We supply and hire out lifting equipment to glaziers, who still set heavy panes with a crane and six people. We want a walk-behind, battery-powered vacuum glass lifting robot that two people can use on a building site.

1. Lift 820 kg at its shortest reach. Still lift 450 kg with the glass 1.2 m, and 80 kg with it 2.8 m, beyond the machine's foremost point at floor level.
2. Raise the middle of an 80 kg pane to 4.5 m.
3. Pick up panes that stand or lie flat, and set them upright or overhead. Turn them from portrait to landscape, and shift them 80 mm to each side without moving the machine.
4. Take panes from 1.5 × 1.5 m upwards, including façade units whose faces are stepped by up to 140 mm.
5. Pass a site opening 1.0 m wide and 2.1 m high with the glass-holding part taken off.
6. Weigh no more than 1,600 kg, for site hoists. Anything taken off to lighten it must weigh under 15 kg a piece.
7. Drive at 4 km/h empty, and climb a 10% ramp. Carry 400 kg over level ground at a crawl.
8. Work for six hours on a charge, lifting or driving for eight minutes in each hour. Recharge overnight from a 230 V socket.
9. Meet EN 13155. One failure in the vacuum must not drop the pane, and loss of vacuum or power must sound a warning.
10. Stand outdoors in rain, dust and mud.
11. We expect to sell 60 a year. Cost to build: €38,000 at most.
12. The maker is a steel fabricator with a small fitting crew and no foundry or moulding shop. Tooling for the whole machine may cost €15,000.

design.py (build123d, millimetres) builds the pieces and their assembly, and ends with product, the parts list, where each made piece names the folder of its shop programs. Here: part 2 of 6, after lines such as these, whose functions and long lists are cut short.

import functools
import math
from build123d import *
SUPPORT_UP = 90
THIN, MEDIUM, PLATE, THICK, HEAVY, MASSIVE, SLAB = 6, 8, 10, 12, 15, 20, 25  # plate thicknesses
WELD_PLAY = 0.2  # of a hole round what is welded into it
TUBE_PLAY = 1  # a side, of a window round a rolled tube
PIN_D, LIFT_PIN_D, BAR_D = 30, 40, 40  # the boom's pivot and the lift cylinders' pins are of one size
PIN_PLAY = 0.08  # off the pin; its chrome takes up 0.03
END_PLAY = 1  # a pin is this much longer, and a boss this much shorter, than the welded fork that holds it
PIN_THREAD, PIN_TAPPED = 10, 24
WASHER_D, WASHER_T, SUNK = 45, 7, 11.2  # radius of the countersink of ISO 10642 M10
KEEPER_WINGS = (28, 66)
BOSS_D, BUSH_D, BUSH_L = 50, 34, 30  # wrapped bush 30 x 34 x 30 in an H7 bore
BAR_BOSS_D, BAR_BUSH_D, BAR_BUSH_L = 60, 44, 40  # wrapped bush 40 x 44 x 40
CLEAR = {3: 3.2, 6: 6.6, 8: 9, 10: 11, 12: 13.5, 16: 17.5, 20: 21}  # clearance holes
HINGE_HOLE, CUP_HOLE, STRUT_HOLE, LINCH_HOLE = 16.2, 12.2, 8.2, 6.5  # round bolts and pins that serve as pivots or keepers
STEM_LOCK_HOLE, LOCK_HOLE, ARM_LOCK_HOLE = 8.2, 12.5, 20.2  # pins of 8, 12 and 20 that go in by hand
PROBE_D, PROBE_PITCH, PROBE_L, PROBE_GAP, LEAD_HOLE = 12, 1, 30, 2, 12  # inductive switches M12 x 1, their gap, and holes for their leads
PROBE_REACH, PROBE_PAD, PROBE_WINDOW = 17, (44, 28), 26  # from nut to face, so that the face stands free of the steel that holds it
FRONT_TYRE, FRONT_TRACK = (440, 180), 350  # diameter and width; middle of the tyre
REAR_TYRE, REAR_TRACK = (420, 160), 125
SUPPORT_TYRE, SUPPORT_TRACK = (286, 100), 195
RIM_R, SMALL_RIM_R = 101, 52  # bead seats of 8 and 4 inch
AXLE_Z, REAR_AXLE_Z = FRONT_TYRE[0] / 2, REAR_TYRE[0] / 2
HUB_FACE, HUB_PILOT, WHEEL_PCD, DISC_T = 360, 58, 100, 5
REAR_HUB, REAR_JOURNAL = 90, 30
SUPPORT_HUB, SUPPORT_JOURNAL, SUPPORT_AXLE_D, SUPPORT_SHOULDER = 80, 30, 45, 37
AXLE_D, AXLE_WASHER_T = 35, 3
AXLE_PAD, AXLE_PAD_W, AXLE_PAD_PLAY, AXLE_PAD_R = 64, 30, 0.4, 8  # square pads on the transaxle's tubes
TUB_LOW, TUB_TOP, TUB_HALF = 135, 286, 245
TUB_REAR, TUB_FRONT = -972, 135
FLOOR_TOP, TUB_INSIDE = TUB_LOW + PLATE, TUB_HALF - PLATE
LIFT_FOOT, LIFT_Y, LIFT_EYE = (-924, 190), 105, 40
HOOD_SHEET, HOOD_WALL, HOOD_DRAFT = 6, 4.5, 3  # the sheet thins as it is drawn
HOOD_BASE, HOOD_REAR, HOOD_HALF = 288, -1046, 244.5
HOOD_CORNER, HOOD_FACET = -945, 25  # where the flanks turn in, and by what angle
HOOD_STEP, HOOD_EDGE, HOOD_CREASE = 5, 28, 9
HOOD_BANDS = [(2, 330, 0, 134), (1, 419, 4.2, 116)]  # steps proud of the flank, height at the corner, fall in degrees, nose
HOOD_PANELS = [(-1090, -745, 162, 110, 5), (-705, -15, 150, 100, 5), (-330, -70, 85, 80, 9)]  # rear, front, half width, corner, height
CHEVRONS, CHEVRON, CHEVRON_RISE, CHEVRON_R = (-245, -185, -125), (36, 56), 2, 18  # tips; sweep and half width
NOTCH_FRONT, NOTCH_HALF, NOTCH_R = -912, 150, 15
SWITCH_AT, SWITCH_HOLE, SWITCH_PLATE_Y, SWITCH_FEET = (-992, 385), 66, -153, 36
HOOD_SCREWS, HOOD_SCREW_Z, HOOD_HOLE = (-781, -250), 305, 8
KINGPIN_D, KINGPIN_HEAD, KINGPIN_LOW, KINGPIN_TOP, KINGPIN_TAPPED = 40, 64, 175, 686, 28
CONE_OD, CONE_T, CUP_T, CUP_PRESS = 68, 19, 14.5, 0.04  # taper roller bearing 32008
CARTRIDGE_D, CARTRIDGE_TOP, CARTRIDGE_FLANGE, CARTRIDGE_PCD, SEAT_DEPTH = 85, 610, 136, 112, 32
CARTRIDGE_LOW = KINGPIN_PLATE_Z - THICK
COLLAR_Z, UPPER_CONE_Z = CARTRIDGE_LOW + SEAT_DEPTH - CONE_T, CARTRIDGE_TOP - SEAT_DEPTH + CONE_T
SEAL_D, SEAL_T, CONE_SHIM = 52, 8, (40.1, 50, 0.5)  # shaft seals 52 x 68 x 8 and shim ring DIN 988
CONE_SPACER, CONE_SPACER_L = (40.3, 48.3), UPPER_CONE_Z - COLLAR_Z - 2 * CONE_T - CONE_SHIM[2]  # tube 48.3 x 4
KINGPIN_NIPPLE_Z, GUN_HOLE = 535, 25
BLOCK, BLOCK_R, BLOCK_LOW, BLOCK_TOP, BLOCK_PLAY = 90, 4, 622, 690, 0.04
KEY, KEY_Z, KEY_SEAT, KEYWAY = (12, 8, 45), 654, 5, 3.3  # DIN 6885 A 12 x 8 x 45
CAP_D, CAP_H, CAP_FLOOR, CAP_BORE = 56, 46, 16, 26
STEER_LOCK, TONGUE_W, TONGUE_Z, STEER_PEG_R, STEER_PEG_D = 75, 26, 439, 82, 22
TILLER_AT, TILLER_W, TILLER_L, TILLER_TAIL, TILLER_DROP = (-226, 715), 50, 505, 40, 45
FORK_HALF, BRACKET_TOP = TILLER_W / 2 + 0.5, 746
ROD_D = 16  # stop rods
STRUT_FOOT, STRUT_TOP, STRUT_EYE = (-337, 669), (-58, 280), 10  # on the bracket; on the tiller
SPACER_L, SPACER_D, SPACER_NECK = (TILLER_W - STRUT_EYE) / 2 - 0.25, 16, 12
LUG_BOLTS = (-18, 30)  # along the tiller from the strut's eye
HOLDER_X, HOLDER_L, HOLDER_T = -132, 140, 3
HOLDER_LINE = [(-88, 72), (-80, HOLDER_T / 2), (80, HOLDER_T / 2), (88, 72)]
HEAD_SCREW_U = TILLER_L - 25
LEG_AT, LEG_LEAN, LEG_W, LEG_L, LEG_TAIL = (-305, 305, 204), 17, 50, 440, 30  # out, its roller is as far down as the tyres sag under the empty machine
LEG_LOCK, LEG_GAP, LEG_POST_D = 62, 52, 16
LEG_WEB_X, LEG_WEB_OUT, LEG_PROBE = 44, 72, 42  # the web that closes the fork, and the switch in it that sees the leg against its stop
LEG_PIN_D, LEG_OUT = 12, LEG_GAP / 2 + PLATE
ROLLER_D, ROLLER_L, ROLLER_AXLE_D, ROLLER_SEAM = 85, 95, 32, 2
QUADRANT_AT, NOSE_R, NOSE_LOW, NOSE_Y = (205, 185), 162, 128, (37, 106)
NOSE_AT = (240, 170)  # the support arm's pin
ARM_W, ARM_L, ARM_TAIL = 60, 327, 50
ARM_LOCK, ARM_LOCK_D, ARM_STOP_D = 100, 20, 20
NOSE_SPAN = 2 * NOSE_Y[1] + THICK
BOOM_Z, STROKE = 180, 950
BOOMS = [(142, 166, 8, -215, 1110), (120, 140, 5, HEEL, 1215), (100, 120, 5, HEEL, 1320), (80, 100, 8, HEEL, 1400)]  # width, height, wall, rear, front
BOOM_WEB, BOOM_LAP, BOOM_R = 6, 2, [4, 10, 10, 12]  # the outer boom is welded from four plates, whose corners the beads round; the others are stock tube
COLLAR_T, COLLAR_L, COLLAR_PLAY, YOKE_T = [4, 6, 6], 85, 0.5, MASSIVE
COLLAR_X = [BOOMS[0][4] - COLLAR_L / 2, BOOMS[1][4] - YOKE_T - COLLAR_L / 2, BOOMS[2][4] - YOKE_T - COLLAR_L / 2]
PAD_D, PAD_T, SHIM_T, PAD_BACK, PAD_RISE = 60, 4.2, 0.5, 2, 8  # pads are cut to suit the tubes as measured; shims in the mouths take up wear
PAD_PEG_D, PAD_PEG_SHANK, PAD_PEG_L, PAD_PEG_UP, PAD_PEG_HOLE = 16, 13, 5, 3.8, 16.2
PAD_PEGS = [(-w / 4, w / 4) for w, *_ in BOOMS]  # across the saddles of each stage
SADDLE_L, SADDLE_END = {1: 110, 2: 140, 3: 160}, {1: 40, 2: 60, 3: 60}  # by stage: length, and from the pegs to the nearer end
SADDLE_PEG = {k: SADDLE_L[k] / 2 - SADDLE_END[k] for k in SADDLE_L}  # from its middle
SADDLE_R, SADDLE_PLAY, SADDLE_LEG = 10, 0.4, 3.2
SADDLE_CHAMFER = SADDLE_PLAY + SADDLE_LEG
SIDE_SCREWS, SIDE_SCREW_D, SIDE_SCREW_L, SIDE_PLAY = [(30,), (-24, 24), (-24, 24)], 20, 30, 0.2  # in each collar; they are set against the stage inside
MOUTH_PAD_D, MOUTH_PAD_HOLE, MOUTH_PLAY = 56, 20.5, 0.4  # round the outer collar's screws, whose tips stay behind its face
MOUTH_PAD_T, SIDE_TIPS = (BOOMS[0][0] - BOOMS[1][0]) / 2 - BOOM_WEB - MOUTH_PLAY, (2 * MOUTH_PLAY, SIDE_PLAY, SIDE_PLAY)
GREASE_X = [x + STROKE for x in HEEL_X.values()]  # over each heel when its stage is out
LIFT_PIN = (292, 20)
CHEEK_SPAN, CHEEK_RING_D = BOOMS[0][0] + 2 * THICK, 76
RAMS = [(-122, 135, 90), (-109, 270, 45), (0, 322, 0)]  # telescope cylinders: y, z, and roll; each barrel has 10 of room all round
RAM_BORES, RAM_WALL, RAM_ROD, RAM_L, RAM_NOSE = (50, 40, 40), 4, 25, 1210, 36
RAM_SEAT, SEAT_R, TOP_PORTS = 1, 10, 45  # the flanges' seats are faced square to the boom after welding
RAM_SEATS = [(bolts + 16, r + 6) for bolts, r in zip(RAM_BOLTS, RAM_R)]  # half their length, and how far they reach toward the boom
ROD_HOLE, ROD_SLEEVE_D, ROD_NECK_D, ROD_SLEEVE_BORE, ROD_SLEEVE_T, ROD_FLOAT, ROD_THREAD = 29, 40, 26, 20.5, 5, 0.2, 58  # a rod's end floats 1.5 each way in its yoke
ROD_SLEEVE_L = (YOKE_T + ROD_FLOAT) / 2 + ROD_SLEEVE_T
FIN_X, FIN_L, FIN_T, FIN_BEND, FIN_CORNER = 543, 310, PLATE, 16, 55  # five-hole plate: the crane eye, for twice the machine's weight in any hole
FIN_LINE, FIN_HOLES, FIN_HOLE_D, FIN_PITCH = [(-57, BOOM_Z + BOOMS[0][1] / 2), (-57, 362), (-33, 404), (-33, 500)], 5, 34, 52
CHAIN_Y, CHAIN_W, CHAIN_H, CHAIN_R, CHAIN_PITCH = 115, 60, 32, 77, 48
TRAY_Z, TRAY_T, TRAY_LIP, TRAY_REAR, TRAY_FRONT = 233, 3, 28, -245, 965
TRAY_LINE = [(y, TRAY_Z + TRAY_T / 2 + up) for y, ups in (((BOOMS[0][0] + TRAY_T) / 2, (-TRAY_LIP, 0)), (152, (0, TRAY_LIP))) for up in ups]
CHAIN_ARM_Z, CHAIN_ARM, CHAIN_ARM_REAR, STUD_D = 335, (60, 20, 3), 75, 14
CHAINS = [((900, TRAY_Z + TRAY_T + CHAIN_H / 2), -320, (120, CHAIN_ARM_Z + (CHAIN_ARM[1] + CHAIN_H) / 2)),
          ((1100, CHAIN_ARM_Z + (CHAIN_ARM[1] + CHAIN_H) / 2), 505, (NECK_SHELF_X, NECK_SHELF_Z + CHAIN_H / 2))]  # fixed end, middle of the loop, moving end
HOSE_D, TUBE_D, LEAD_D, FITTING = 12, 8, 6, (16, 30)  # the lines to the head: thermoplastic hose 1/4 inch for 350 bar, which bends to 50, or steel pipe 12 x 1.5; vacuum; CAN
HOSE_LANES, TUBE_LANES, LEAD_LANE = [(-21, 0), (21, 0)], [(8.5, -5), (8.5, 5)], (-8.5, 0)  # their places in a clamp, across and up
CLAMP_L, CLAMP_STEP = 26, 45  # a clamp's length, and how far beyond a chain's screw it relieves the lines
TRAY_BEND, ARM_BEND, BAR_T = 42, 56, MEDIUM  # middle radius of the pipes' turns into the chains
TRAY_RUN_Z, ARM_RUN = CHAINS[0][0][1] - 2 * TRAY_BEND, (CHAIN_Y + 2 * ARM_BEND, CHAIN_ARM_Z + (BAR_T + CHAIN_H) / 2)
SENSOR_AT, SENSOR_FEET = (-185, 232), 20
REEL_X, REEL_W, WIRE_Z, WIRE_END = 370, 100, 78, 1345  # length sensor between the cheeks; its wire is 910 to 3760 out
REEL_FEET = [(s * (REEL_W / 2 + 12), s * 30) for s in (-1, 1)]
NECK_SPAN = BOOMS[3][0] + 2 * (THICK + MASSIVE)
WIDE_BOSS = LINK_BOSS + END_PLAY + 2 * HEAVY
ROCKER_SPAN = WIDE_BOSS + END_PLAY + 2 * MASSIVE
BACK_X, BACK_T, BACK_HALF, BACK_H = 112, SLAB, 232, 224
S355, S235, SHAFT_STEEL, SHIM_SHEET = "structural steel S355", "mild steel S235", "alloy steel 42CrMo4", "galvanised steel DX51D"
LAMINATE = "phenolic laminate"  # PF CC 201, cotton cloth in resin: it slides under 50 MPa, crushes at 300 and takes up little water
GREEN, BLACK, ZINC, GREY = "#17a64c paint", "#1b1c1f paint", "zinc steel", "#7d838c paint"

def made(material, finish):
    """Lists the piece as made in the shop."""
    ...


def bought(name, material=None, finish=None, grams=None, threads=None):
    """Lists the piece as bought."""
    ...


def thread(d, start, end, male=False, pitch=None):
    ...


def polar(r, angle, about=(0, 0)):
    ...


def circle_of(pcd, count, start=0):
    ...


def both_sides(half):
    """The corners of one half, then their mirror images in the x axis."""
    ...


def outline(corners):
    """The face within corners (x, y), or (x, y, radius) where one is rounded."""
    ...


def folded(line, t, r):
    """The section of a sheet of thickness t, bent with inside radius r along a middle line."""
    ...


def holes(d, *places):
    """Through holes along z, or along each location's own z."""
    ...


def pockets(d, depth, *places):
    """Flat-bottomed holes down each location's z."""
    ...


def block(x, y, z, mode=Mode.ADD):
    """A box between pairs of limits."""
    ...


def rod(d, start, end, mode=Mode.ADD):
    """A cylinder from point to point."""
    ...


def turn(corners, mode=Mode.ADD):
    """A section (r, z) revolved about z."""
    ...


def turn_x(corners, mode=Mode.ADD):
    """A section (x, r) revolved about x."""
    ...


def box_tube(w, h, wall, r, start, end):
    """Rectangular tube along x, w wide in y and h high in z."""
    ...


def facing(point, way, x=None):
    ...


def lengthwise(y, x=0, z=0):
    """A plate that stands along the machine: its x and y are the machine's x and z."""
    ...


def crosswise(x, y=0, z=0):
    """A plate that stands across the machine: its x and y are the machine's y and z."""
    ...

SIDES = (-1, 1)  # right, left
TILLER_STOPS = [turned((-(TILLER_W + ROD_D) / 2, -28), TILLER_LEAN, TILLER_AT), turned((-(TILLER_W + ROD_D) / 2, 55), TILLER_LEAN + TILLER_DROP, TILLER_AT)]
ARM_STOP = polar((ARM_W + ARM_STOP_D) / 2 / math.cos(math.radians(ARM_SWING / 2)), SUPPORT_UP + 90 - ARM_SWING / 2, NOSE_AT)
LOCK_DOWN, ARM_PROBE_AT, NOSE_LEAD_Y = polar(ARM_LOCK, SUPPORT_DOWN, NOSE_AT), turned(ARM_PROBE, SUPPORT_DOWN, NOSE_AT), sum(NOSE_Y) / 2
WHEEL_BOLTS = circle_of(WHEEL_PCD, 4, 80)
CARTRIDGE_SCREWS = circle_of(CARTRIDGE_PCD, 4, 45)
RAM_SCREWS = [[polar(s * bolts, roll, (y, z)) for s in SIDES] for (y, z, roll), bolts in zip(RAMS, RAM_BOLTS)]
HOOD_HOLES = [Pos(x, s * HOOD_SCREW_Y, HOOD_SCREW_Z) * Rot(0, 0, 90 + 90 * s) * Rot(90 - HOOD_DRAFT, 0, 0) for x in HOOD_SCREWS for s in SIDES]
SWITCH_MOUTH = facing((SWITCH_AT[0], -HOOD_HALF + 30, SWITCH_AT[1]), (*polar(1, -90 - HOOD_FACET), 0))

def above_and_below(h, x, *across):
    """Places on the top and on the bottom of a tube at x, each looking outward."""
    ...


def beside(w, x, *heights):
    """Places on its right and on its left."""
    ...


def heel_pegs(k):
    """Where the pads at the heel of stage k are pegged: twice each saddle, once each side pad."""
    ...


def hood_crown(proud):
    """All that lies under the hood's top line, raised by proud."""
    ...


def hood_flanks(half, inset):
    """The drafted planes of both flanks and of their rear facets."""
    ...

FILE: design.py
def hood_band(steps, height, fall, nose, inset):
    """A skirt that stands proud of the flank up to a crease."""
    top = Plane((HOOD_CORNER, 0, height), z_dir=(math.tan(math.radians(fall)), 0, 1)).offset(-inset)
    front = Plane((nose, 0, HOOD_BASE), z_dir=(1, 0, 0.15)).offset(-inset)
    with BuildPart() as band:
        block((HOOD_REAR - 40 - 5 * steps + inset, 400), (-400, 400), (HOOD_BASE - 30 - 5 * steps, 700))
        for plane in (top, front, *hood_flanks(HOOD_HALF - (2 - steps) * HOOD_STEP, inset)):
            split(bisect_by=plane, keep=Keep.BOTTOM)
        fillet([e for e in band.edges() if e.center().X > 0 and e.bounding_box().size.Z > 30], HOOD_EDGE + 10 - inset)
        fillet([e for e in band.faces().sort_by(lambda f: f.normal_at().Z)[-1].edges() if e.center().X > HOOD_REAR - 20], HOOD_CREASE - inset)
    return band.part


def hood_panel(rear, front, half, corner, height, inset):
    """A raised field on the hood's top."""
    with BuildPart() as panel:
        plan = outline(both_sides([(front - inset, half - inset, corner - inset), (rear + inset, half - inset, corner / 3 - inset)]))
        extrude(Pos(0, 0, HOOD_BASE + height) * plan, 400)
        add(hood_crown(height - inset), mode=Mode.INTERSECT)
        fillet([e for e in panel.edges() if e.bounding_box().min.Z > HOOD_BASE + 50 and abs(e.center().Y) + max(e.center().X - front + 20, 0) * 9 + max(rear + 20 - e.center().X, 0) * 9 > 5], HOOD_CREASE - inset)
    return panel.part


def hood_rib(tip, side, inset):
    """One arm of a chevron on the hood's front field: a round bar, sunk until little of it stands proud."""
    under = hood_crown(HOOD_PANELS[-1][-1] + CHEVRON_RISE - CHEVRON_R)
    start, end = (under.find_intersection_points(Axis((x, side * y, 800), (0, 0, -1)))[0][0] for x, y in ((tip, 1), (tip - CHEVRON[0], CHEVRON[1])))
    r, length = CHEVRON_R - inset, (end - start).length
    with BuildPart() as rib:
        turn([(0, -r), (r, -r, r), (r, length + r, r), (0, length + r)])
    return facing(start, end - start, (end - start).cross(Vector(0, 0, -1)).cross(end - start)) * rib.part


@functools.cache
def hood_body(inset):
    """The hood as a solid: its outside, or with the wall as inset the forming tool."""
    with BuildPart() as body:
        add(hood_crown(-inset))
        for plane in hood_flanks(HOOD_HALF - 2 * HOOD_STEP, inset):
            split(bisect_by=plane, keep=Keep.BOTTOM)
        fillet([e for e in body.edges() if abs(e.center().Y) > 100 and e.center().Z > 230 and e.bounding_box().size.X > 30], HOOD_EDGE - inset)
        for band in HOOD_BANDS:
            add(hood_band(*band, inset))
        for panel in HOOD_PANELS:
            add(hood_panel(*panel, inset))
        for tip in CHEVRONS:
            for s in SIDES:
                add(hood_rib(tip, s, inset))
        split(bisect_by=Plane.XY.offset(HOOD_BASE - 15 - inset))
    return body.part


@made("ASA", "#17a64c plastic")
def make_hood():
    with BuildPart() as hood:
        add(hood_body(0))
        add(hood_body(HOOD_WALL), mode=Mode.SUBTRACT)
        split(bisect_by=Plane.XY.offset(HOOD_BASE))
        split(bisect_by=Plane.YZ.offset(HOOD_REAR))
        notch = outline(both_sides([(NOTCH_FRONT, NOTCH_HALF, NOTCH_R), (HOOD_REAR - 20, NOTCH_HALF)]))  # lift cylinders and hoses
        extrude(Pos(0, 0, 540) * notch, 100, mode=Mode.SUBTRACT)
        pockets(SWITCH_HOLE, 50, SWITCH_MOUTH * Pos(0, 0, 25))
        pockets(HOOD_HOLE, 20, *[place * Pos(0, 0, 5) for place in HOOD_HOLES])  # wide, so that it can grow in the sun
    return hood.part


# ================================================================ wheels and transaxle
def tyre(size, bead, blocks):
    """A turf tyre about z: five staggered rows of blocks."""
    r, w = size[0] / 2, size[1] / 2
    seat, row, deep = 0.78 * w, 0.36 * w, 6
    with BuildPart() as part:
        turn(both_sides([(bead, seat), (bead + 11, seat), (bead + 0.3 * (r - bead), w, 0.3 * w), (r, w, 0.52 * w)]))
        for z in (-1.5 * row, -0.5 * row, 0.5 * row, 1.5 * row):
            turn([(r - deep, z - 2.5), (r + 1, z - 2.5), (r + 1, z + 2.5), (r - deep, z + 2.5)], Mode.SUBTRACT)
        ring = bead + 0.46 * (r - bead)
        for s in SIDES:  # the line round each sidewall
            turn([(ring - 2, s * (w - 1.2)), (ring + 2, s * (w - 1.2)), (ring + 2, s * w), (ring - 2, s * w)], Mode.SUBTRACT)
        grooves = [Rot(0, 0, (k + n % 2 / 2 + 0.25) * 360 / blocks) * Pos(r, 0, n * row) * Rot(20 * (-1) ** n, 0, 0) for n in (-1, 0, 1) for k in range(blocks)]
        with Locations(*grooves):
            Box(2 * deep - 2, 8, row + 1, mode=Mode.SUBTRACT)
        shoulders = [Rot(0, 0, (k + 0.25) * 360 / blocks) * Pos(r - 0.12 * w, 0, s * 0.82 * w) * Rot(0, -s * 35, 0) for s in SIDES for k in range(blocks)]
        with Locations(*shoulders):
            Box(2 * deep, 9, 0.6 * w, mode=Mode.SUBTRACT)
    return part.part


def rim(size, bead, disc, bore, valve=True):
    """A drop-centre steel rim about z, with its disc and valve."""
    seat, well = 0.39 * size[1], bead - 14
    with BuildPart() as part:
        turn(both_sides([(bead, seat), (bead + 10, seat), (bead + 10, seat + 5, 2), (bead - 3, seat + 5, 5), (bead - 3, 0.62 * seat, 4), (well, 0.45 * seat, 4)]))
        turn([(bore / 2, disc), (well + 1, disc), (well + 1, disc + DISC_T), (bore / 2, disc + DISC_T)])
        if valve:
            rod(8, (*polar(bead - 7, 205), 0.5 * seat), (*polar(bead - 20, 205), seat))
    return part.part


def hub_bearings(length, journal, outside):
    """Two sealed ball bearings and their spacer, as one."""
    with BuildPart() as part:
        turn(both_sides([(journal / 2, length / 2), (outside / 2 - 0.05, length / 2), (outside / 2 - 0.05, length / 2 - 15), (journal / 2 + 3, length / 2 - 15)]))
    return part.part


def hub_shell(length, outside):
    turn(both_sides([(outside / 2 - 3, length / 2 - 15.05), (outside / 2, length / 2 - 15.05), (outside / 2, length / 2 - 1), (outside / 2 + 4, length / 2 - 1)]))


FRONT_WHEEL = "turf wheel 18 x 7-8, foam filled, 4 bolts on 100, 1100 kg"
REAR_WHEEL = "turf wheel 16.5 x 6.5-8, foam filled, hub with two 6206-2RS bearings, 600 kg"
SUPPORT_WHEEL = "solid rubber wheel 11 x 4-4 with turf tread, hub with two 6006-2RS bearings, 1000 kg at 4 km/h"
TRANSAXLE = "transaxle with differential, motor 24 V 1200 W 3.8 N m, gearbox 50:1, spring brake, square clamping pads"


@bought(FRONT_WHEEL, "rubber", "black rubber", 19000)
def make_front_tyre():
    return tyre(FRONT_TYRE, RIM_R, 40)


@bought(FRONT_WHEEL, S235, "#b9bcc2 paint", 4200)
def make_front_rim():
    with BuildPart() as wheel:
        add(rim(FRONT_TYRE, RIM_R, HUB_FACE - FRONT_TRACK, HUB_PILOT + 0.2))
        holes(CLEAR[12], *WHEEL_BOLTS)
    return wheel.part


@bought(REAR_WHEEL, "rubber", "black rubber", 15000)
def make_rear_tyre():
    return tyre(REAR_TYRE, RIM_R, 38)


@bought(REAR_WHEEL, S235, "#b9bcc2 paint", 4500)
def make_rear_rim():
    with BuildPart() as wheel:
        add(rim(REAR_TYRE, RIM_R, 0, 66))
        hub_shell(REAR_HUB, 62)
        for x, y in circle_of(WHEEL_PCD, 4, 45):
            rod(16, (x, y, DISC_T), (x, y, DISC_T + 8))  # nuts of the hub's flange
    return wheel.part


@bought(REAR_WHEEL, "bearing steel", "blackened steel", 550)
def make_rear_bearings():
    return hub_bearings(REAR_HUB, REAR_JOURNAL, 62)


@bought(SUPPORT_WHEEL, "rubber", "black rubber", 5800)
def make_support_tyre():
    return tyre(SUPPORT_TYRE, SMALL_RIM_R, 34)


@bought(SUPPORT_WHEEL, S235, "#b9bcc2 paint", 1500)
def make_support_rim():
    with BuildPart() as wheel:
        add(rim(SUPPORT_TYRE, SMALL_RIM_R, 14, 58, valve=False))
        hub_shell(SUPPORT_HUB, 55)
        for x, y in circle_of(74, 6):
            rod(9, (x, y, 14 + DISC_T), (x, y, 30))  # bolts of the two-part rim
    return wheel.part


@bought(SUPPORT_WHEEL, "bearing steel", "blackened steel", 360)
def make_support_bearings():
    return hub_bearings(SUPPORT_HUB, SUPPORT_JOURNAL, 55)


@bought(TRANSAXLE, "aluminium", "grey paint", 34000)
def make_transaxle():
    end = HUB_FACE - 25
    with BuildPart() as axle:
        rod(60, (0, -end, 0), (0, end, 0))
        rod(140, (0, -150, 0), (0, -60, 0))  # differential
        extrude(lengthwise(-105) * outline([(-20, -60), (50, 45), (-125, 190, 62), (-205, 50, 62)]), 35, both=True)  # gear case
        rod(124, (-100, -70, 85), (-100, 130, 85))  # motor
        rod(100, (-100, 130, 85), (-100, 175, 85))  # brake
        block((-125, -75), (60, 110), (140, 160))  # terminals
        for s in SIDES:
            with BuildSketch(lengthwise(s * (TUB_INSIDE - (AXLE_PAD_W + AXLE_PAD_PLAY) / 2))):
                RectangleRounded(AXLE_PAD - AXLE_PAD_PLAY, AXLE_PAD, AXLE_PAD_R + 1)
            extrude(amount=(AXLE_PAD_W - AXLE_PAD_PLAY) / 2, both=True)
            rod(35.1, (0, s * 160, 0), (0, s * end, 0), Mode.SUBTRACT)
            rod(46, (0, s * 159.9, 0), (0, s * 175.1, 0), Mode.SUBTRACT)
    return axle.part


@bought(TRANSAXLE, "steel", "blackened steel", 2900, [thread(12, (x, y, 0), (x, y, -18)) for x, y in WHEEL_BOLTS])
def make_half_shaft():
    inner = 160 - HUB_FACE
    with BuildPart() as shaft:
        turn([(0, inner), (22.5, inner), (22.5, inner + 15), (17.5, inner + 15), (17.5, -18), (65, -18), (65, 0), (HUB_PILOT / 2, 0), (HUB_PILOT / 2, 7), (HUB_PILOT / 2 - 2, 9), (0, 9)])
        holes(12, *WHEEL_BOLTS)
    return shaft.part


def axle(d, shoulder, middle, journal, length):
    """A cross axle with a journal and a tapped hole at each end. Its shoulders touch the bearings' inner rings only."""
    r, end = (journal - 0.03) / 2, middle + length - 0.2
    step = [(shoulder / 2, middle), (d / 2, middle - (d - shoulder) / 2)] if d > shoulder else [(d / 2, middle)]
    with BuildPart() as part:
        turn(both_sides([(0, end), (r - 1, end), (r, end - 1), (r, middle), *step]))
        pockets(12, PIN_TAPPED, *[facing((0, 0, s * end), (0, 0, s)) for s in SIDES])
    return part.part


# ================================================================ steering and tiller
def cartridge_blank():
    r, top = (CONE_OD - CUP_PRESS) / 2, CARTRIDGE_TOP - CARTRIDGE_LOW
    with BuildPart() as housing:
        turn([(r + 1, 0), (CARTRIDGE_FLANGE / 2, 0), (CARTRIDGE_FLANGE / 2, THICK), (CARTRIDGE_D / 2, THICK), (CARTRIDGE_D / 2, top - 1), (CARTRIDGE_D / 2 - 1, top), (r + 1, top),
              (r, top - 1), (r, top - SEAT_DEPTH), (r - 4, top - SEAT_DEPTH), (r - 4, SEAT_DEPTH), (r, SEAT_DEPTH), (r, 1)])
    return housing.part


@made(S355, GREEN)
def make_cartridge():  # the kingpin's bearing housing
    with BuildPart() as housing:
        add(cartridge_blank())
        holes(CLEAR[10], *CARTRIDGE_SCREWS)
        pockets(6, CARTRIDGE_D / 2, facing((-CARTRIDGE_D / 2, 0, KINGPIN_NIPPLE_Z - CARTRIDGE_LOW), (-1, 0, 0)))
    return housing.part


@bought("taper roller bearing 32008, 40 x 68 x 19", "bearing steel 100Cr6", "ground steel", 89)
def make_bearing_cup():
    with BuildPart() as cup:
        turn([(28.2, 0), (CONE_OD / 2, 0, 1), (CONE_OD / 2, CUP_T), (31.8, CUP_T)])
    return cup.part


@bought("taper roller bearing 32008, 40 x 68 x 19", "bearing steel 100Cr6", "ground steel", 181)
def make_bearing_cone():  # rollers and cage as one ring
    with BuildPart() as cone:
        turn([(KINGPIN_D / 2, 0), (24, 0), (24, 2), (28.65, 2), (31.75, CUP_T), (27, 16), (27, CONE_T), (KINGPIN_D / 2, CONE_T, 1)])
    return cone.part


@made(S355, "steel")
def make_cone_spacer():  # the kingpin's screw clamps both cones on it, and none of its pull goes through the rollers
    return plain_washer(*CONE_SPACER, CONE_SPACER_L)


@bought("shim ring 40 x 50 x 0.5, steel, DIN 988", "steel", "steel", 3)
def make_cone_shim():  # chosen for 0.02 to 0.08 of end float
    return plain_washer(*CONE_SHIM)


@bought("radial shaft seal 52 x 68 x 8 with dust lip, NBR, DIN 3760", "rubber NBR", "black rubber", 22)
def make_kingpin_seal():
    r, out = SEAL_D / 2, CONE_OD / 2
    with BuildPart() as seal:
        turn([(r + 0.6, 0), (out, 0), (out, 0.5 - SEAL_T), (out - 0.5, -SEAL_T), (out - 2, -SEAL_T), (out - 2, -2), (r + 2.5, -2), (r + 2.5, -7), (r + 1, -7), (r, -5.5), (r + 0.6, -3)])
    return seal.part


def kingpin_blank():
    r, top = KINGPIN_D / 2, KINGPIN_TOP - KINGPIN_LOW
    collar, neck, head = COLLAR_Z - KINGPIN_LOW, CARTRIDGE_LOW - 2 - KINGPIN_LOW, KINGPIN_HEAD / 2
    with BuildPart() as pin:
        turn([(0, 0), (head - 2, 0), (head, 2), (head, neck), (SEAL_D / 2, neck), (SEAL_D / 2, collar - 1.5), (SEAL_D / 2 - 0.5, collar), (r, collar), (r, top - 1), (r - 1, top), (0, top)])
        pockets(16, KINGPIN_TAPPED, (0, 0, top))
    return pin.part


@made(S355, BLACK)
def make_kingpin():
    with BuildPart() as pin:
        add(kingpin_blank())
        holes(AXLE_D + WELD_PLAY, facing((0, 0, REAR_AXLE_Z - KINGPIN_LOW), (0, 1, 0)))
        with BuildSketch(Plane.YZ.offset(KINGPIN_D / 2 - KEY_SEAT)):
            with Locations((0, KEY_Z - KINGPIN_LOW)):
                SlotOverall(KEY[2], KEY[0], rotation=90)
        extrude(amount=10, mode=Mode.SUBTRACT)
    return pin.part


@bought("parallel key DIN6885 A 12 x 8 x 45, steel C45", "steel C45", "steel", 32)
def make_key():
    with BuildPart() as key:
        with BuildSketch():
            SlotOverall(KEY[2], KEY[0], rotation=90)
        extrude(amount=KEY[1])
    return key.part


@made(S355, BLACK)
def make_rear_axle():
    return axle(AXLE_D, AXLE_D, REAR_TRACK - REAR_HUB / 2, REAR_JOURNAL, REAR_HUB)


@made(S355, BLACK)
def make_steering_tongue():
    with BuildPart() as tongue:
        Cylinder(KINGPIN_HEAD / 2 + 12, PLATE)
        block((0, STEER_PEG_R + 12), (-TONGUE_W / 2, TONGUE_W / 2), (-PLATE / 2, PLATE / 2))
        holes(KINGPIN_HEAD + WELD_PLAY, (0, 0))
    return tongue.part


@made(S355, ZINC)
def make_dust_ring():  # carries the steering block on the upper bearing
    r, top, lip = KINGPIN_D / 2 + 0.1, BLOCK_LOW - UPPER_CONE_Z, CARTRIDGE_TOP + 1 - UPPER_CONE_Z
    with BuildPart() as ring:
        turn([(r, 0), (SEAL_D / 2 - 0.5, 0), (SEAL_D / 2, 1.5), (SEAL_D / 2, lip), (CARTRIDGE_D / 2, lip), (CARTRIDGE_D / 2, top - 2), (CARTRIDGE_D / 2 - 2, top), (r, top)])
    return ring.part


@made(S355, BLACK)
def make_steering_block():
    with BuildPart() as hub:
        with BuildSketch():
            RectangleRounded(BLOCK, BLOCK, BLOCK_R)
            Circle((KINGPIN_D + BLOCK_PLAY) / 2, mode=Mode.SUBTRACT)
            Rectangle(KINGPIN_D / 2 + KEYWAY, KEY[0] + BLOCK_PLAY, align=(Align.MIN, Align.CENTER), mode=Mode.SUBTRACT)
        extrude(amount=BLOCK_TOP - BLOCK_LOW)
    return hub.part


@made(S355, BLACK)
def make_kingpin_cap():
    with BuildPart() as cap:
        turn([(CLEAR[16] / 2, 0), (CAP_D / 2, 0), (CAP_D / 2, CAP_H - 18), (CAP_D / 2 - 4, CAP_H - 7), (CAP_D / 2 - 11, CAP_H), (CAP_BORE / 2, CAP_H), (CAP_BORE / 2, CAP_FLOOR), (CLEAR[16] / 2, CAP_FLOOR)])
    return cap.part


@made(S355, BLACK)
def make_tiller_bracket():
    with BuildPart() as plate:
        extrude(outline([(-BLOCK / 2, BLOCK_LOW + 4), (-BLOCK / 2, BLOCK_TOP - 4), (-66, BLOCK_TOP - 4, 10), (-76, BRACKET_TOP, 4), (-285, BRACKET_TOP, 25), (-362, 678, 16), (-345, 648, 16),
                         (-264, 650, 60), (-100, BLOCK_LOW + 4, 60)]), MEDIUM / 2, both=True)
        holes(HINGE_HOLE, TILLER_AT)
        holes(STRUT_HOLE, STRUT_FOOT)
        holes(ROD_D + WELD_PLAY, *TILLER_STOPS)
    return plate.part


@made(S235, BLACK)
def make_tiller_stop():
    with BuildPart() as stop:
        Cylinder(ROD_D / 2, 2 * (FORK_HALF + MEDIUM))
    return stop.part


@made(S235, BLACK)
def make_remote_holder():
    with BuildPart() as holder:
        extrude(folded(HOLDER_LINE, HOLDER_T, HOLDER_T), HOLDER_L / 2, both=True)
    return holder.part


@made(S235, BLACK)
def make_tiller():
    with BuildPart() as tube:
        box_tube(TILLER_W, TILLER_W, 3, 6, -TILLER_TAIL, TILLER_L)
        holes(HINGE_HOLE, lengthwise(0))
        holes(CLEAR[8], lengthwise(0, HEAD_SCREW_U), *[lengthwise(0, STRUT_TOP[1] + u) for u in LUG_BOLTS])
    return tube.part


@made(S355, BLACK)
def make_strut_lug():
    reach, (low, high) = -STRUT_TOP[0], LUG_BOLTS
    with BuildPart() as lug:
        extrude(outline([(low - 14, -14, 8), (high + 14, -14, 8), (high + 14, 22, 20), (9, reach + 13, 10), (-13, reach + 13, 10), (low - 14, 22, 20)]), THIN / 2, both=True)
        holes(STRUT_HOLE, (0, reach))
        holes(CLEAR[8], (low, 0), (high, 0))
    return lug.part


@made(S235, ZINC)
def make_strut_spacer():  # two meet inside an eye of the gas spring, which turns on their necks while the bolt clamps them
    with BuildPart() as spacer:
        turn([(STRUT_HOLE / 2, 0), (SPACER_NECK / 2, 0), (SPACER_NECK / 2, FORK_HALF - SPACER_L), (SPACER_D / 2, FORK_HALF - SPACER_L), (SPACER_D / 2, FORK_HALF), (STRUT_HOLE / 2, FORK_HALF)])
    return spacer.part


GAS_SPRING = "tiller gas spring 8/18 with 12 mm eyes, stroke 100, 400 N"


def strut_eye(way):
    rod(20, (0, -STRUT_EYE / 2, 0), (0, STRUT_EYE / 2, 0))
    block((0, way * 20), (-STRUT_EYE / 2, STRUT_EYE / 2), (-6, 6))
    holes(SPACER_NECK + 0.2, lengthwise(0))


@bought(GAS_SPRING, S235, BLACK, 108)
def make_gas_spring_tube():
    with BuildPart() as tube:
        strut_eye(1)
        turn_x([(20, 0), (20, 9, 3), (162, 9, 2), (162, 4.1), (26, 4.1), (26, 0)])
    return tube.part


@bought(GAS_SPRING, "steel C35", "blackened steel", 76)
def make_gas_spring_rod():
    with BuildPart() as part:
        strut_eye(-1)
        rod(8, (-20, 0, 0), (-157, 0, 0))
    return part.part


TILLER_HEAD = "tiller head 24 V with butterfly throttle, belly button, horn and position switch"
THUMB_U, HORN_U, HORN_SEAT, SHOULDER_BUTTON = 220, 150, 43, (100, 82, -16)


@bought(TILLER_HEAD, "PA6-GF30", "#4a4e57 plastic", 1900, [thread(8, (HEAD_SCREW_U - TILLER_L, s * 21.8, 0), (HEAD_SCREW_U - TILLER_L, s * 5, 0)) for s in SIDES])
def make_tiller_head():
    with BuildPart() as head:
        for x, w, h in ((0, 96, 70), (60, 116, 84), (150, 124, 92), (225, 104, 80), (255, 92, 64)):
            with BuildSketch(Plane.YZ.offset(x)):
                RectangleRounded(w, h, 20)
        loft()
        for s in SIDES:
            with BuildLine() as loop:
                FilletPolyline((22, s * 30), (50, s * 186), (150, s * 186), (185, s * 30), radius=48)
            with BuildSketch(Plane(loop.line @ 0, z_dir=loop.line % 0)):
                Circle(14)
            sweep(path=loop.line)  # grip
            extrude(Pos(0, 0, -3) * outline([(24, s * 35), (44, s * 168), (66, s * 168, 8), (165, s * 35)]), 13, both=True)  # shoulder
            pockets(70, 30, facing((THUMB_U, s * 82, 0), (0, s, 0)))
        with BuildSketch(Plane.YZ):
            RectangleRounded(43.6, 43.6, 4)  # spigot in the tiller
        extrude(amount=-50)
        pockets(8, 17, *[facing((HEAD_SCREW_U - TILLER_L, s * 21.8, 0), (0, s, 0)) for s in SIDES])
        pockets(16, 80, facing((-50, 0, 12), (-1, 0, 0)))  # cable way
        block((HORN_U - 23, HORN_U + 23), (-31, 31), (-HORN_SEAT, -60), Mode.SUBTRACT)
    return head.part


@bought(TILLER_HEAD, "PA6", "#f09a1c plastic", 45)
def make_throttle():
    with BuildPart() as wheel:
        turn([(0, 0), (33, 0), (33, 16, 7), (12, 26), (12, 52, 6), (0, 52)])
        with BuildSketch(Plane.XY.offset(30)):
            SlotOverall(66, 14)
        extrude(amount=20)
    return wheel.part


@bought(TILLER_HEAD, "PA6", "#9c1f26 plastic", 60)
def make_belly_button():
    with BuildPart() as button:
        extrude(outline(both_sides([(0, 46), (26, 44, 20), (34, 8, 30)])), 30, both=True)
    return button.part


@bought(TILLER_HEAD, "PA6", "#f09a1c plastic", 12)
def make_horn_button():
    with BuildPart() as button:
        extrude(outline(both_sides([(-22, 24, 6), (22, 30, 6)])), 4)
    return button.part


@bought(TILLER_HEAD, "PA6", "#f09a1c plastic", 5)
def make_shoulder_button():
    with BuildPart() as button:
        with BuildSketch():
            SlotOverall(38, 14)
        extrude(amount=7, taper=15)
    return button.part


# ================================================================ stabilisers and support arm
def to_flank(height):
    """From the stabiliser's hinge to the flank, at a height in its leaning fork."""
    lean = math.radians(LEG_LEAN)
    return (LEG_AT[1] - TUB_HALF + height * math.sin(lean)) / math.cos(lean)


def leg_plate(underside):
    """A jaw of the stabiliser's fork; +y runs to the flank."""
    reach = to_flank(underside)
    with BuildPart() as plate:
        extrude(outline([(55, reach), (-LEG_LOCK - 22, reach), (-LEG_LOCK - 22, -30, 20), (-30, -LEG_LOCK - 22, 20), (55, -LEG_LOCK - 22, 12)]), PLATE / 2, both=True)
        holes(HINGE_HOLE, (0, 0))
        holes(LOCK_HOLE, (-LEG_LOCK, 0), (0, -LEG_LOCK))
    return plate.part


@made(S355, GREEN)
def make_upper_leg_plate():
    return leg_plate(LEG_GAP / 2)


@made(S355, GREEN)
def make_lower_leg_plate():
    with BuildPart() as plate:
        add(leg_plate(-LEG_OUT))
        holes(20, (-22, -LEG_LOCK - 25))  # notch in its edge
    return plate.part

@made(S355, GREEN)
def make_leg_web():
    h = LEG_GAP / 2
    with BuildPart() as web:
        extrude(outline([(-LEG_WEB_OUT, -h), (to_flank(-h), -h), (to_flank(h), h), (-LEG_WEB_OUT, h)]), MEDIUM / 2, both=True)
        holes(PROBE_D, (-LEG_PROBE, 0))
    return web.part


@made(S355, GREEN)
def make_switch_pad():  # holds a switch at the tip of a leg's lock pin, or over a quadrant's window
    with BuildPart() as pad:
        Box(*PROBE_PAD, THIN)
        holes(PROBE_D, (0, 0))
    return pad.part


@made(S235, GREEN)
def make_leg_stop():
    with BuildPart() as post:
        Cylinder(LEG_POST_D / 2, LEG_GAP)
    return post.part


@made(S355, ZINC)
def make_stabiliser():  # solid bar, for 6.5 kN on its roller
    with BuildPart() as leg:
        block((-LEG_L, LEG_TAIL), (-LEG_W / 2, LEG_W / 2), (-LEG_W / 2, LEG_W / 2))
        holes(HINGE_HOLE, (0, 0))
        holes(LOCK_HOLE, (-LEG_LOCK, 0))
    return leg.part


@made(S355, ZINC)
def make_roller_axle():
    r, end = (ROLLER_AXLE_D - 0.3) / 2, MEDIUM + ROLLER_L + 1
    with BuildPart() as part:
        turn([(0, 0), (LEG_W / 2 - 4, 0), (LEG_W / 2 - 4, MEDIUM), (r, MEDIUM), (r, end - 1), (r - 1, end), (0, end)])
        pockets(12, PIN_TAPPED, (0, 0, end))
    return part.part


def roller_blank():
    r = ROLLER_D / 2
    with BuildPart() as roller:
        turn([(ROLLER_AXLE_D / 2, 0), (r - 6, 0), (r, 6), (r, ROLLER_L - 6), (r - 6, ROLLER_L), (ROLLER_AXLE_D / 2, ROLLER_L)])
    return roller.part


@made("PA6", "black plastic")
def make_roller():
    r, low, high = ROLLER_D / 2, (ROLLER_L - ROLLER_SEAM) / 2, (ROLLER_L + ROLLER_SEAM) / 2
    with BuildPart() as roller:
        add(roller_blank())
        turn([(r - ROLLER_SEAM, low), (r, low), (r, high), (r - ROLLER_SEAM, high)], Mode.SUBTRACT)
    return roller.part


@bought("domed cap for an M12 hexagon head, 18 across flats", "LDPE", "black plastic", 3)
def make_bolt_cap():
    with BuildPart() as cap:
        turn([(0, 0), (13, 0), (12, 22, 11), (0, 22)])
        hexagon(FLATS[12] - 0.08, 0, 9, Mode.SUBTRACT)
    return cap.part


@bought("domed cap for an M16 hexagon head, 24 across flats", "LDPE", "black plastic", 6)
def make_hinge_cap():
    with BuildPart() as cap:
        turn([(0, 0), (16, 0), (15, 30, 14), (0, 30)])
        hexagon(FLATS[16] - 0.08, 0, 12, Mode.SUBTRACT)
    return cap.part


@bought("detent pin 12 x 80 with ring, stainless, 68 kN double shear", "stainless steel 304", "stainless steel", 95)
def make_lock_pin():  # its ball is drawn pressed in
    with BuildPart() as pin:
        turn([(0, -92.5), (4.2, -92.5), (6, -90.7), (6, 0), (8.5, 0), (8.5, 3), (6, 3), (6, 14, 1), (0, 14)])
        with Locations(Location((0, 0, 25), (90, 0, 0))):
            Torus(15, 1.5)
    return pin.part


@bought("inductive proximity switch M12 x 1 x 30, flush, 4 mm range, 24 V, three-wire PNP, normally open", "brass", "nickel", 25, [thread(PROBE_D, (0, 0, PROBE_L), (0, 0, 0), True, PROBE_PITCH)])
def make_proximity_switch():
    with BuildPart() as switch:
        turn([*shank(PROBE_D, 0), (PROBE_D / 2, PROBE_L), (0, PROBE_L)])
    return switch.part


@bought("lock nut M12 x 1 for a proximity switch, 17 across flats", "brass", "nickel", 4, [thread(PROBE_D, (0, 0, 4), (0, 0, 0), pitch=PROBE_PITCH)])
def make_switch_nut():
    with BuildPart() as nut:
        hexagon(17, 0, 4)
        holes(PROBE_D, (0, 0))
    return nut.part


@made(S355, BLACK)
def make_quadrant():
    x, z = QUADRANT_AT
    with BuildPart() as plate:
        with Locations(QUADRANT_AT):
            Cylinder(NOSE_R, THICK)
        extrude(outline([(TUB_FRONT, NOSE_LOW + 12), (TUB_FRONT + 30, NOSE_LOW), (x + NOSE_R + 5, NOSE_LOW), (x + NOSE_R + 5, z + NOSE_R + 5), (x, z + NOSE_R + 5), (TUB_FRONT, TUB_TOP - 8)]),
                THICK, both=True, mode=Mode.INTERSECT)
        holes(PIN_D, NOSE_AT)
        holes(ARM_LOCK_HOLE, polar(ARM_LOCK, SUPPORT_UP, NOSE_AT), LOCK_DOWN)
        holes(PROBE_WINDOW, ARM_PROBE_AT)  # all four are cut alike
        holes(ARM_STOP_D + WELD_PLAY, ARM_STOP)
    return plate.part


@made(S355, BLACK)
def make_switch_tab():  # holds the switch that sees the lock pin in the lower holes
    with BuildPart() as tab:
        Box(30, NOSE_Y[1] - NOSE_Y[0] - THICK, THIN)
        holes(PROBE_D, (0, 0))
    return tab.part


@made(S235, BLACK)
def make_arm_stop():
    with BuildPart() as stop:
        Cylinder(ARM_STOP_D / 2, NOSE_SPAN)
    return stop.part


@made(S355, BLACK)
def make_support_arm():
    with BuildPart() as tube:
        box_tube(ARM_W, ARM_W, 6, 10, -ARM_TAIL, ARM_L + 40)
        holes(PIN_D + 0.1, lengthwise(0))
        holes(ARM_LOCK_HOLE, lengthwise(0, ARM_LOCK))
        holes(SUPPORT_AXLE_D + WELD_PLAY, lengthwise(0, ARM_L))
    return tube.part


@made(S355, BLACK)
def make_support_axle():
    return axle(SUPPORT_AXLE_D, SUPPORT_SHOULDER, SUPPORT_TRACK - SUPPORT_HUB / 2, SUPPORT_JOURNAL, SUPPORT_HUB)


@bought("detent pin 20 x 225 with knob, 190 kN double shear", "stainless steel 304", "blackened steel", 660)
def make_arm_lock_pin():  # its ball is drawn pressed in
    r = ARM_LOCK_D / 2
    with BuildPart() as pin:
        turn([(0, -NOSE_SPAN - 14), (r - 2, -NOSE_SPAN - 14), (r, -NOSE_SPAN - 11), (r, 0), (r + 3, 0), (r + 3, 4), (8, 8), (14, 16, 2), (14, 26, 4), (0, 26)])
    return pin.part


# ================================================================ pins
def pin(d, span):
    """A ground pin of quenched and tempered bar, tapped at both ends for its retaining washers."""
    r, end = (d - PIN_PLAY) / 2, (span + END_PLAY) / 2
    with BuildPart() as part:
        turn(both_sides([(0, end), (r - 1, end), (r, end - 1)]))
        pockets(PIN_THREAD, PIN_TAPPED, *[facing((0, 0, s * end), (0, 0, s)) for s in SIDES])
    return part.part


LIFT_SPAN, FOOT_SPAN = 2 * LIFT_Y + LIFT_EYE, LIFT_EYE + 2 + 2 * THICK
MAST_SPAN, BAR_SPAN = CHEEK_SPAN + 2 * MEDIUM, 2 * (BACK_HALF + HEAVY)


@made(SHAFT_STEEL, "chrome")
def make_mast_pin():
    return pin(LIFT_PIN_D, MAST_SPAN)


@made(SHAFT_STEEL, "chrome")
def make_rocker_pin():
    return pin(PIN_D, ROCKER_SPAN)


@made(SHAFT_STEEL, "chrome")
def make_link_pin():
    return pin(PIN_D, WIDE_BOSS)


@made(SHAFT_STEEL, "chrome")
def make_neck_pin():
    return pin(PIN_D, NECK_SPAN)


@made(SHAFT_STEEL, "chrome")
def make_nose_pin():
    return pin(PIN_D, NOSE_SPAN)


@made(SHAFT_STEEL, "chrome")
def make_lift_pin():
    return pin(LIFT_PIN_D, LIFT_SPAN)


@made(SHAFT_STEEL, "chrome")
def make_foot_pin():
    return pin(LIFT_PIN_D, FOOT_SPAN)


@made(SHAFT_STEEL, "chrome")
def make_guide_bar():
    return pin(BAR_D, BAR_SPAN)


@made(S235, ZINC)
def make_pin_washer():
    r = CLEAR[10] / 2
    with BuildPart() as washer:
        turn([(r, 0), (WASHER_D / 2, 0), (WASHER_D / 2, WASHER_T - 1.5), (WASHER_D / 2 - 1.5, WASHER_T), (SUNK, WASHER_T), (r, WASHER_T - SUNK + r)])
    return washer.part


@made(S235, ZINC)
def make_pin_keeper():
    with BuildPart() as keeper:
        with BuildSketch():
            Circle(WASHER_D / 2)
            RectangleRounded(*KEEPER_WINGS, 2)
        extrude(amount=MEDIUM)
        with Locations((0, 0, MEDIUM)):
            CounterSinkHole(CLEAR[10] / 2, SUNK, counter_sink_angle=90)
    return keeper.part


def wrapped_bush(bore, d, length):
    """Drawn as it sits in its H7 bore, which closes it on the pin's size."""
    with BuildPart() as bush:
        turn([(bore / 2, 0), (d / 2, 0), (d / 2, 1 - length), (d / 2 - 0.4, -length), (bore / 2, -length)])
    return bush.part


BUSH_STRIP = "mild steel strip with sintered bronze and PTFE lining"


@bought("PTFE-lined wrapped plain bush, bore 30, outside 34, 30 long", BUSH_STRIP, "tin-plated steel", 45)
def make_bush():
    return wrapped_bush(PIN_D, BUSH_D, BUSH_L)


@bought("PTFE-lined wrapped plain bush, bore 40, outside 44, 40 long", BUSH_STRIP, "tin-plated steel", 80)
def make_guide_bush():
    return wrapped_bush(BAR_D, BAR_BUSH_D, BAR_BUSH_L)


# ================================================================ boom
def boom_plate(half, t):
    """One of the outer boom's four plates."""
    block(BOOMS[0][3:], (-half, half), (-t / 2, t / 2))


def boom_flange():
    boom_plate(BOOMS[0][0] / 2 - BOOM_WEB + BOOM_LAP, BOOMS[0][2])
    holes(PAD_PEG_D, *[(COLLAR_X[0], y) for y in PAD_PEGS[1]])


@made(S355, GREEN)
def make_outer_boom():  # its two webs
    with BuildPart() as web:
        boom_plate(BOOMS[0][1] / 2 - BOOMS[0][2], BOOM_WEB)
        holes(SIDE_SCREW_D, *[(COLLAR_X[0], z) for z in SIDE_SCREWS[0]])
        holes(6, *[(SENSOR_AT[0] + s * SENSOR_FEET, SENSOR_AT[1] - BOOM_Z) for s in SIDES])  # both are drilled alike
    return web.part


@made(S355, GREEN)
def make_boom_top():
    with BuildPart() as flange:
        boom_flange()
        holes(6, (GREASE_X[0], 0))
    return flange.part


@made(S355, GREEN)
def make_boom_bottom():
    with BuildPart() as flange:
        boom_flange()
        holes(6, *[(REEL_X + x, y) for x, y in REEL_FEET])
    return flange.part


def boom_tube(k):
    """Stage k of the boom, with the holes for the pegs at its heel, for the screws in its mouth, and for the grease gun."""
    w, h, wall, rear, front = BOOMS[k]
    with BuildPart() as tube:
        box_tube(w, h, wall, BOOM_R[k], rear, front)
        pockets(PAD_PEG_SHANK, wall + 1, *heel_pegs(k))
        if k < 3:
            pockets(PAD_PEG_D, wall + 1, *above_and_below(h, COLLAR_X[k], *PAD_PEGS[k + 1]))
            pockets(SIDE_SCREW_D, wall + 1, *beside(w, COLLAR_X[k], *SIDE_SCREWS[k]))
            pockets(6, wall + 1, (GREASE_X[k], 0, h / 2))
    return tube.part


@made(S355, BLACK)
def make_first_boom():
    return boom_tube(1)


@made(S355, BLACK)
def make_second_boom():
    return boom_tube(2)


@made(S355, BLACK)
def make_third_boom():
    return boom_tube(3)


def collar_size(k):
    return BOOMS[k][0] + 2 * COLLAR_T[k], BOOMS[k][1] + 2 * (COLLAR_T[k] + COLLAR_PLAY)


def collar_line(k):
    w, h = ((size - COLLAR_T[k]) / 2 for size in collar_size(k))
    return [(0, h), (w, h), (w, -h), (0, -h)]


def collar(k):
    """Half of a collar, folded to its boom as measured. The two go on from the sides, and are welded round the mouth."""
    w, h = collar_size(k)
    with BuildPart() as half:
        extrude(Plane.YZ * folded(collar_line(k), COLLAR_T[k], BOOM_R[k]), COLLAR_L / 2, both=True)
        pockets(PAD_PEG_D, COLLAR_T[k] + 1, *above_and_below(h, 0, PAD_PEGS[k + 1][1]))
        pockets(SIDE_SCREW_D, COLLAR_T[k] + 1, *beside(w, 0, *SIDE_SCREWS[k]))
    return half.part


@made(S235, GREEN)
def make_outer_collar():
    return collar(0)


@made(S235, BLACK)
def make_first_collar():
    return collar(1)


@made(S235, BLACK)
def make_second_collar():
    return collar(2)


def saddle(k):
    """A greased wear pad for the top or bottom of stage k. It wraps the tube's corners, so that the load goes into the webs."""
    inside, r = BOOMS[k][0] / 2 + SADDLE_PLAY, SADDLE_R
    half = [(inside + SADDLE_LEG - SADDLE_CHAMFER, 0), (inside + SADDLE_LEG, SADDLE_CHAMFER), (inside + SADDLE_LEG, PAD_T + r), (inside, PAD_T + r), (inside, PAD_T, r)]
    with BuildPart() as pad:
        extrude(Plane.YZ * outline([*half, *[(-c[0], *c[1:]) for c in reversed(half)]]), SADDLE_L[k] / 2, both=True)
        holes(PAD_PEG_HOLE, *[(SADDLE_PEG[k], y) for y in PAD_PEGS[k]])
    return pad.part


@made(LAMINATE, "#5a3a22 plastic")
def make_first_saddle():
    return saddle(1)


@made(LAMINATE, "#5a3a22 plastic")
def make_second_saddle():
    return saddle(2)


@made(LAMINATE, "#5a3a22 plastic")
def make_third_saddle():
    return saddle(3)


def saddle_shim(k):
    with BuildPart() as shim:
        Box(SADDLE_L[k], BOOMS[k][0] - 1, SHIM_T)
        holes(PAD_PEG_HOLE, *[(SADDLE_PEG[k], y) for y in PAD_PEGS[k]])
    return shim.part


@made(SHIM_SHEET, ZINC)
def make_first_shim():
    return saddle_shim(1)


@made(SHIM_SHEET, ZINC)
def make_second_shim():
    return saddle_shim(2)


@made(SHIM_SHEET, ZINC)
def make_third_shim():
    return saddle_shim(3)


@made("PA6", "white plastic")
def make_pad_pin():  # it wears with the pad, and can't score the tube
    r = (PAD_PEG_SHANK + 0.08) / 2
    with BuildPart() as peg:
        turn([(0, -PAD_PEG_L), (r - 0.5, -PAD_PEG_L), (r, 0.5 - PAD_PEG_L), (r, 0), (PAD_PEG_D / 2, 0), (PAD_PEG_D / 2, PAD_PEG_UP), (0, PAD_PEG_UP)])
    return peg.part


@bought("hexagon screw DIN 933 M16 x 16, black PA6", "PA6", "black plastic", 9, [thread(PAD_PEG_D, (0, 0, 0), (0, 0, -16), True)])
def make_pad_screw():
    return hexagon_bolt(PAD_PEG_D, 16)


@bought("slotted set screw DIN 551 M20 x 30, PA6", "PA6", "white plastic", 10, [thread(SIDE_SCREW_D, (0, 0, 0), (0, 0, -SIDE_SCREW_L), True)])
def make_side_screw():
    with BuildPart() as screw:
        turn([*shank(SIDE_SCREW_D, SIDE_SCREW_L), (SIDE_SCREW_D / 2, 0), (0, 0)])
        block((-SIDE_SCREW_D, SIDE_SCREW_D), (-1.5, 1.5), (-4, 0), Mode.SUBTRACT)
    return screw.part


@bought("ISO4035 M20", finish=ZINC)
def make_side_nut():
    with BuildPart() as nut:
        hexagon(FLATS[SIDE_SCREW_D], 0, 10)
        holes(SIDE_SCREW_D, (0, 0))
    return nut.part


@bought("cone grease nipple M6, straight", "steel", ZINC, 3, [thread(6, (0, 0, 0), (0, 0, -5.5), True)])
def make_grease_nipple():
    with BuildPart() as nipple:
        turn([*shank(6, 5.5), (3, 3), (2.45, 4.4), (2.45, 5.8), (3.25, 6.8), (3.25, 7.9), (1.6, 10.5), (0, 10.5)])
        hexagon(7, 0, 3)
    return nipple.part


@made("PA6", "white plastic")
def make_side_pad():
    with BuildPart() as pad:
        turn([(PAD_PEG_HOLE / 2, 0), (PAD_D / 2, 0), (PAD_D / 2, PAD_T - 1), (PAD_D / 2 - 1, PAD_T), (PAD_PEG_HOLE / 2, PAD_T)])
    return pad.part


@made("PA6", "white plastic")
def make_mouth_pad():  # takes the first cylinder's side thrust into the outer boom's web; the side screw only keeps it in place
    bore = MOUTH_PAD_HOLE / 2
    with BuildPart() as pad:
        turn([(bore, 0), (MOUTH_PAD_D / 2, 0), (MOUTH_PAD_D / 2, MOUTH_PAD_T - 1), (MOUTH_PAD_D / 2 - 1, MOUTH_PAD_T), (bore, MOUTH_PAD_T)])
    return pad.part


@made(S355, GREEN)
def make_boom_cap():
    with BuildPart() as cap:
        with BuildSketch():
            RectangleRounded(BOOMS[0][0] - 4, BOOMS[0][1] - 4, BOOM_R[0])
        extrude(amount=THIN / 2, both=True)
        holes(20, (0, -50))  # the booms breathe and drain through it
    return cap.part


@made(S355, GREEN)
def make_cheek():
    with BuildPart() as cheek:
        extrude(outline([(*polar(45, 150),), (0, -45), (312, -27, 40), (500, 68, 40), (603, 76, 8), (590, 197, 30), (40, 197, 30), (10, 100, 60)]), THICK / 2, both=True)
        Cylinder(45, THICK)
        holes(LIFT_PIN_D, (0, 0), LIFT_PIN)
    return cheek.part


@made(S355, GREEN)
def make_cheek_ring():
    return plain_washer(LIFT_PIN_D, CHEEK_RING_D, MEDIUM)


def ram_seat(k):
    """Faced seat, pilot hole and two tapped holes for the flange of telescope cylinder k."""
    (y, z, roll), (half, inward) = RAMS[k], RAM_SEATS[k]
    seat = outline([(-half, -inward, SEAT_R), (half, -inward, SEAT_R), (half, 2 * inward), (-half, 2 * inward)])
    extrude(Pos(y, z, -YOKE_T / 2) * Rot(0, 0, roll) * seat, RAM_SEAT, mode=Mode.SUBTRACT)
    holes(RAM_NOSE + 0.5, (y, z))
    holes(12, *RAM_SCREWS[k])


def boom_window(k):
    with BuildSketch() as window:
        with Locations((0, BOOM_Z - TUBE_PLAY)):  # the yoke hangs on the tube's top while it is tacked
            RectangleRounded(BOOMS[k][0] + 2 * TUBE_PLAY, BOOMS[k][1] + 2 * TUBE_PLAY, BOOM_R[k] + TUBE_PLAY)
    extrude(window.sketch, YOKE_T, both=True, mode=Mode.SUBTRACT)


@made(S355, GREEN)
def make_ram_lug():
    (y, z, _), root, under = RAMS[0], -collar_size(0)[0] / 2, BOOM_Z - collar_size(0)[1] / 2
    with BuildPart() as lug:  # it reaches under the collar, so that the boom's bottom takes its moment
        extrude(outline([(root, z + 100), (y - 32, z + 66, 15), (y - 32, z - 66, 15), (-12, z - 66, 8), (-12, under), (root, under, BOOM_R[0] + COLLAR_T[0])]), YOKE_T / 2, both=True)
        ram_seat(0)
    return lug.part


@made(S355, BLACK)
def make_first_yoke():
    w, h = BOOMS[1][0] / 2 + 16, BOOMS[1][1] / 2 + 16
    with BuildPart() as yoke:
        extrude(outline([(w, BOOM_Z - h, 20), (w, BOOM_Z + h, 20), (-45, BOOM_Z + h, 8), (-66, 320, 14), (-111, 320, 20), (-158, 262, 20), (-158, 215, 20), (-150, BOOM_Z - h, 20)]), YOKE_T / 2, both=True)
        boom_window(1)
        holes(ROD_HOLE, RAMS[0][:2])
        ram_seat(1)
    return yoke.part


@made(S355, BLACK)
def make_second_yoke():
    w, h, top = BOOMS[2][0] / 2 + 16, BOOMS[2][1] / 2 + 16, RAMS[2][1] + 26
    with BuildPart() as yoke:
        extrude(outline([(w, BOOM_Z - h, 20), (w, 260, 20), (CHAIN_Y + 38, 315, 10), (CHAIN_Y + 38, top, 6), (-55, top, 15), (-138, 292, 20), (-138, 245, 20), (-w, 186, 20), (-w, BOOM_Z - h, 20)]), YOKE_T / 2, both=True)
        boom_window(2)
        holes(ROD_HOLE, RAMS[1][:2])
        ram_seat(2)
        block((-RAM_NOSE / 2 - 0.25, RAM_NOSE / 2 + 0.25), (RAMS[2][1], top), (-YOKE_T, YOKE_T), Mode.SUBTRACT)  # the top cylinder drops in
    return yoke.part


@made(S355, ZINC)
def make_rod_sleeve():  # the nut clamps two on a rod, neck to neck, and the yoke floats between their flanges
    r, neck, under = ROD_SLEEVE_BORE / 2, ROD_NECK_D / 2, ROD_SLEEVE_L - ROD_SLEEVE_T
    with BuildPart() as sleeve:
        turn([(r, 0), (neck - 0.5, 0), (neck, 0.5), (neck, under), (ROD_SLEEVE_D / 2, under), (ROD_SLEEVE_D / 2, ROD_SLEEVE_L), (r, ROD_SLEEVE_L)])
    return sleeve.part


@made(S355, GREEN)
def make_five_hole_plate():
    foot, top = FIN_LINE[0][1], FIN_LINE[-1][1]
    with BuildPart() as plate:
        extrude(Plane.YZ * folded(FIN_LINE, FIN_T, FIN_BEND), FIN_L / 2, both=True)
        extrude(Plane.XZ * outline([(-FIN_L / 2, foot), (FIN_L / 2, foot), (FIN_L / 2, top, FIN_CORNER), (-FIN_L / 2, top, FIN_CORNER)]), 100, both=True, mode=Mode.INTERSECT)
        holes(FIN_HOLE_D, *[lengthwise(0, (k - (FIN_HOLES - 1) / 2) * FIN_PITCH, top - 39) for k in range(FIN_HOLES)])
    return plate.part


@made(S235, GREEN)
def make_chain_tray():
    with BuildPart() as tray:
        extrude(Plane.YZ.offset(TRAY_REAR) * folded(TRAY_LINE, TRAY_T, TRAY_T), TRAY_FRONT - TRAY_REAR)
        holes(STUD_D + WELD_PLAY, *[(CHAINS[0][0][0] + step, CHAIN_Y) for step in (0, CLAMP_STEP)])
    return tray.part


@made(S235, BLACK)
def make_chain_arm():
    with BuildPart() as arm:
        box_tube(*CHAIN_ARM, 5, CHAIN_ARM_REAR, BOOMS[2][4] - YOKE_T)
        holes(STUD_D + WELD_PLAY, *[(x + step, 0) for x in (CHAINS[0][2][0], CHAINS[1][0][0]) for step in (0, CLAMP_STEP)])
    return arm.part


@made(S235, BLACK)
def make_chain_stud():  # takes the screw of a chain's end or of a clamp
    with BuildPart() as stud:
        rod(STUD_D, (0, 0, -CHAIN_ARM[1]), (0, 0, 0))
        pockets(6, 14, (0, 0, 0))
    return stud.part


@made(S235, GREEN)
def make_clamp_post():  # under the tray
    with BuildPart() as post:
        rod(STUD_D, (0, 0, TRAY_RUN_Z + CHAIN_H / 2 - TRAY_Z), (0, 0, 0))
        pockets(6, 14, (0, 0, 0))
    return post.part


@made(S235, BLACK)
def make_clamp_bar():  # beside the chain arm
    with BuildPart() as bar:
        extrude(outline([(s * CLAMP_L / 2, *end) for s in SIDES for end in ((CHAIN_Y + CHAIN_ARM[0] / 2 - ARM_RUN[0],), (CHAIN_W / 2, 4))[::s]]), -BAR_T)
        holes(6, (0, 0))
    return bar.part


@bought("multi-line clamp 60 x 32 with cover plate, for lines of 12, 12, 8, 8 and 6, one M6 screw", "PP", "black plastic", 60)
def make_line_clamp():  # its halves as one
    with BuildPart() as clamp:
        with BuildSketch():
            RectangleRounded(CLAMP_L, CHAIN_W, 3)
        extrude(amount=CHAIN_H)
        for d, lanes in ((HOSE_D, HOSE_LANES), (TUBE_D, TUBE_LANES), (LEAD_D, [LEAD_LANE])):
            holes(d, *[crosswise(0, across, CHAIN_H / 2 + up) for across, up in lanes])
        holes(CLEAR[6], (0, 0))
    return clamp.part
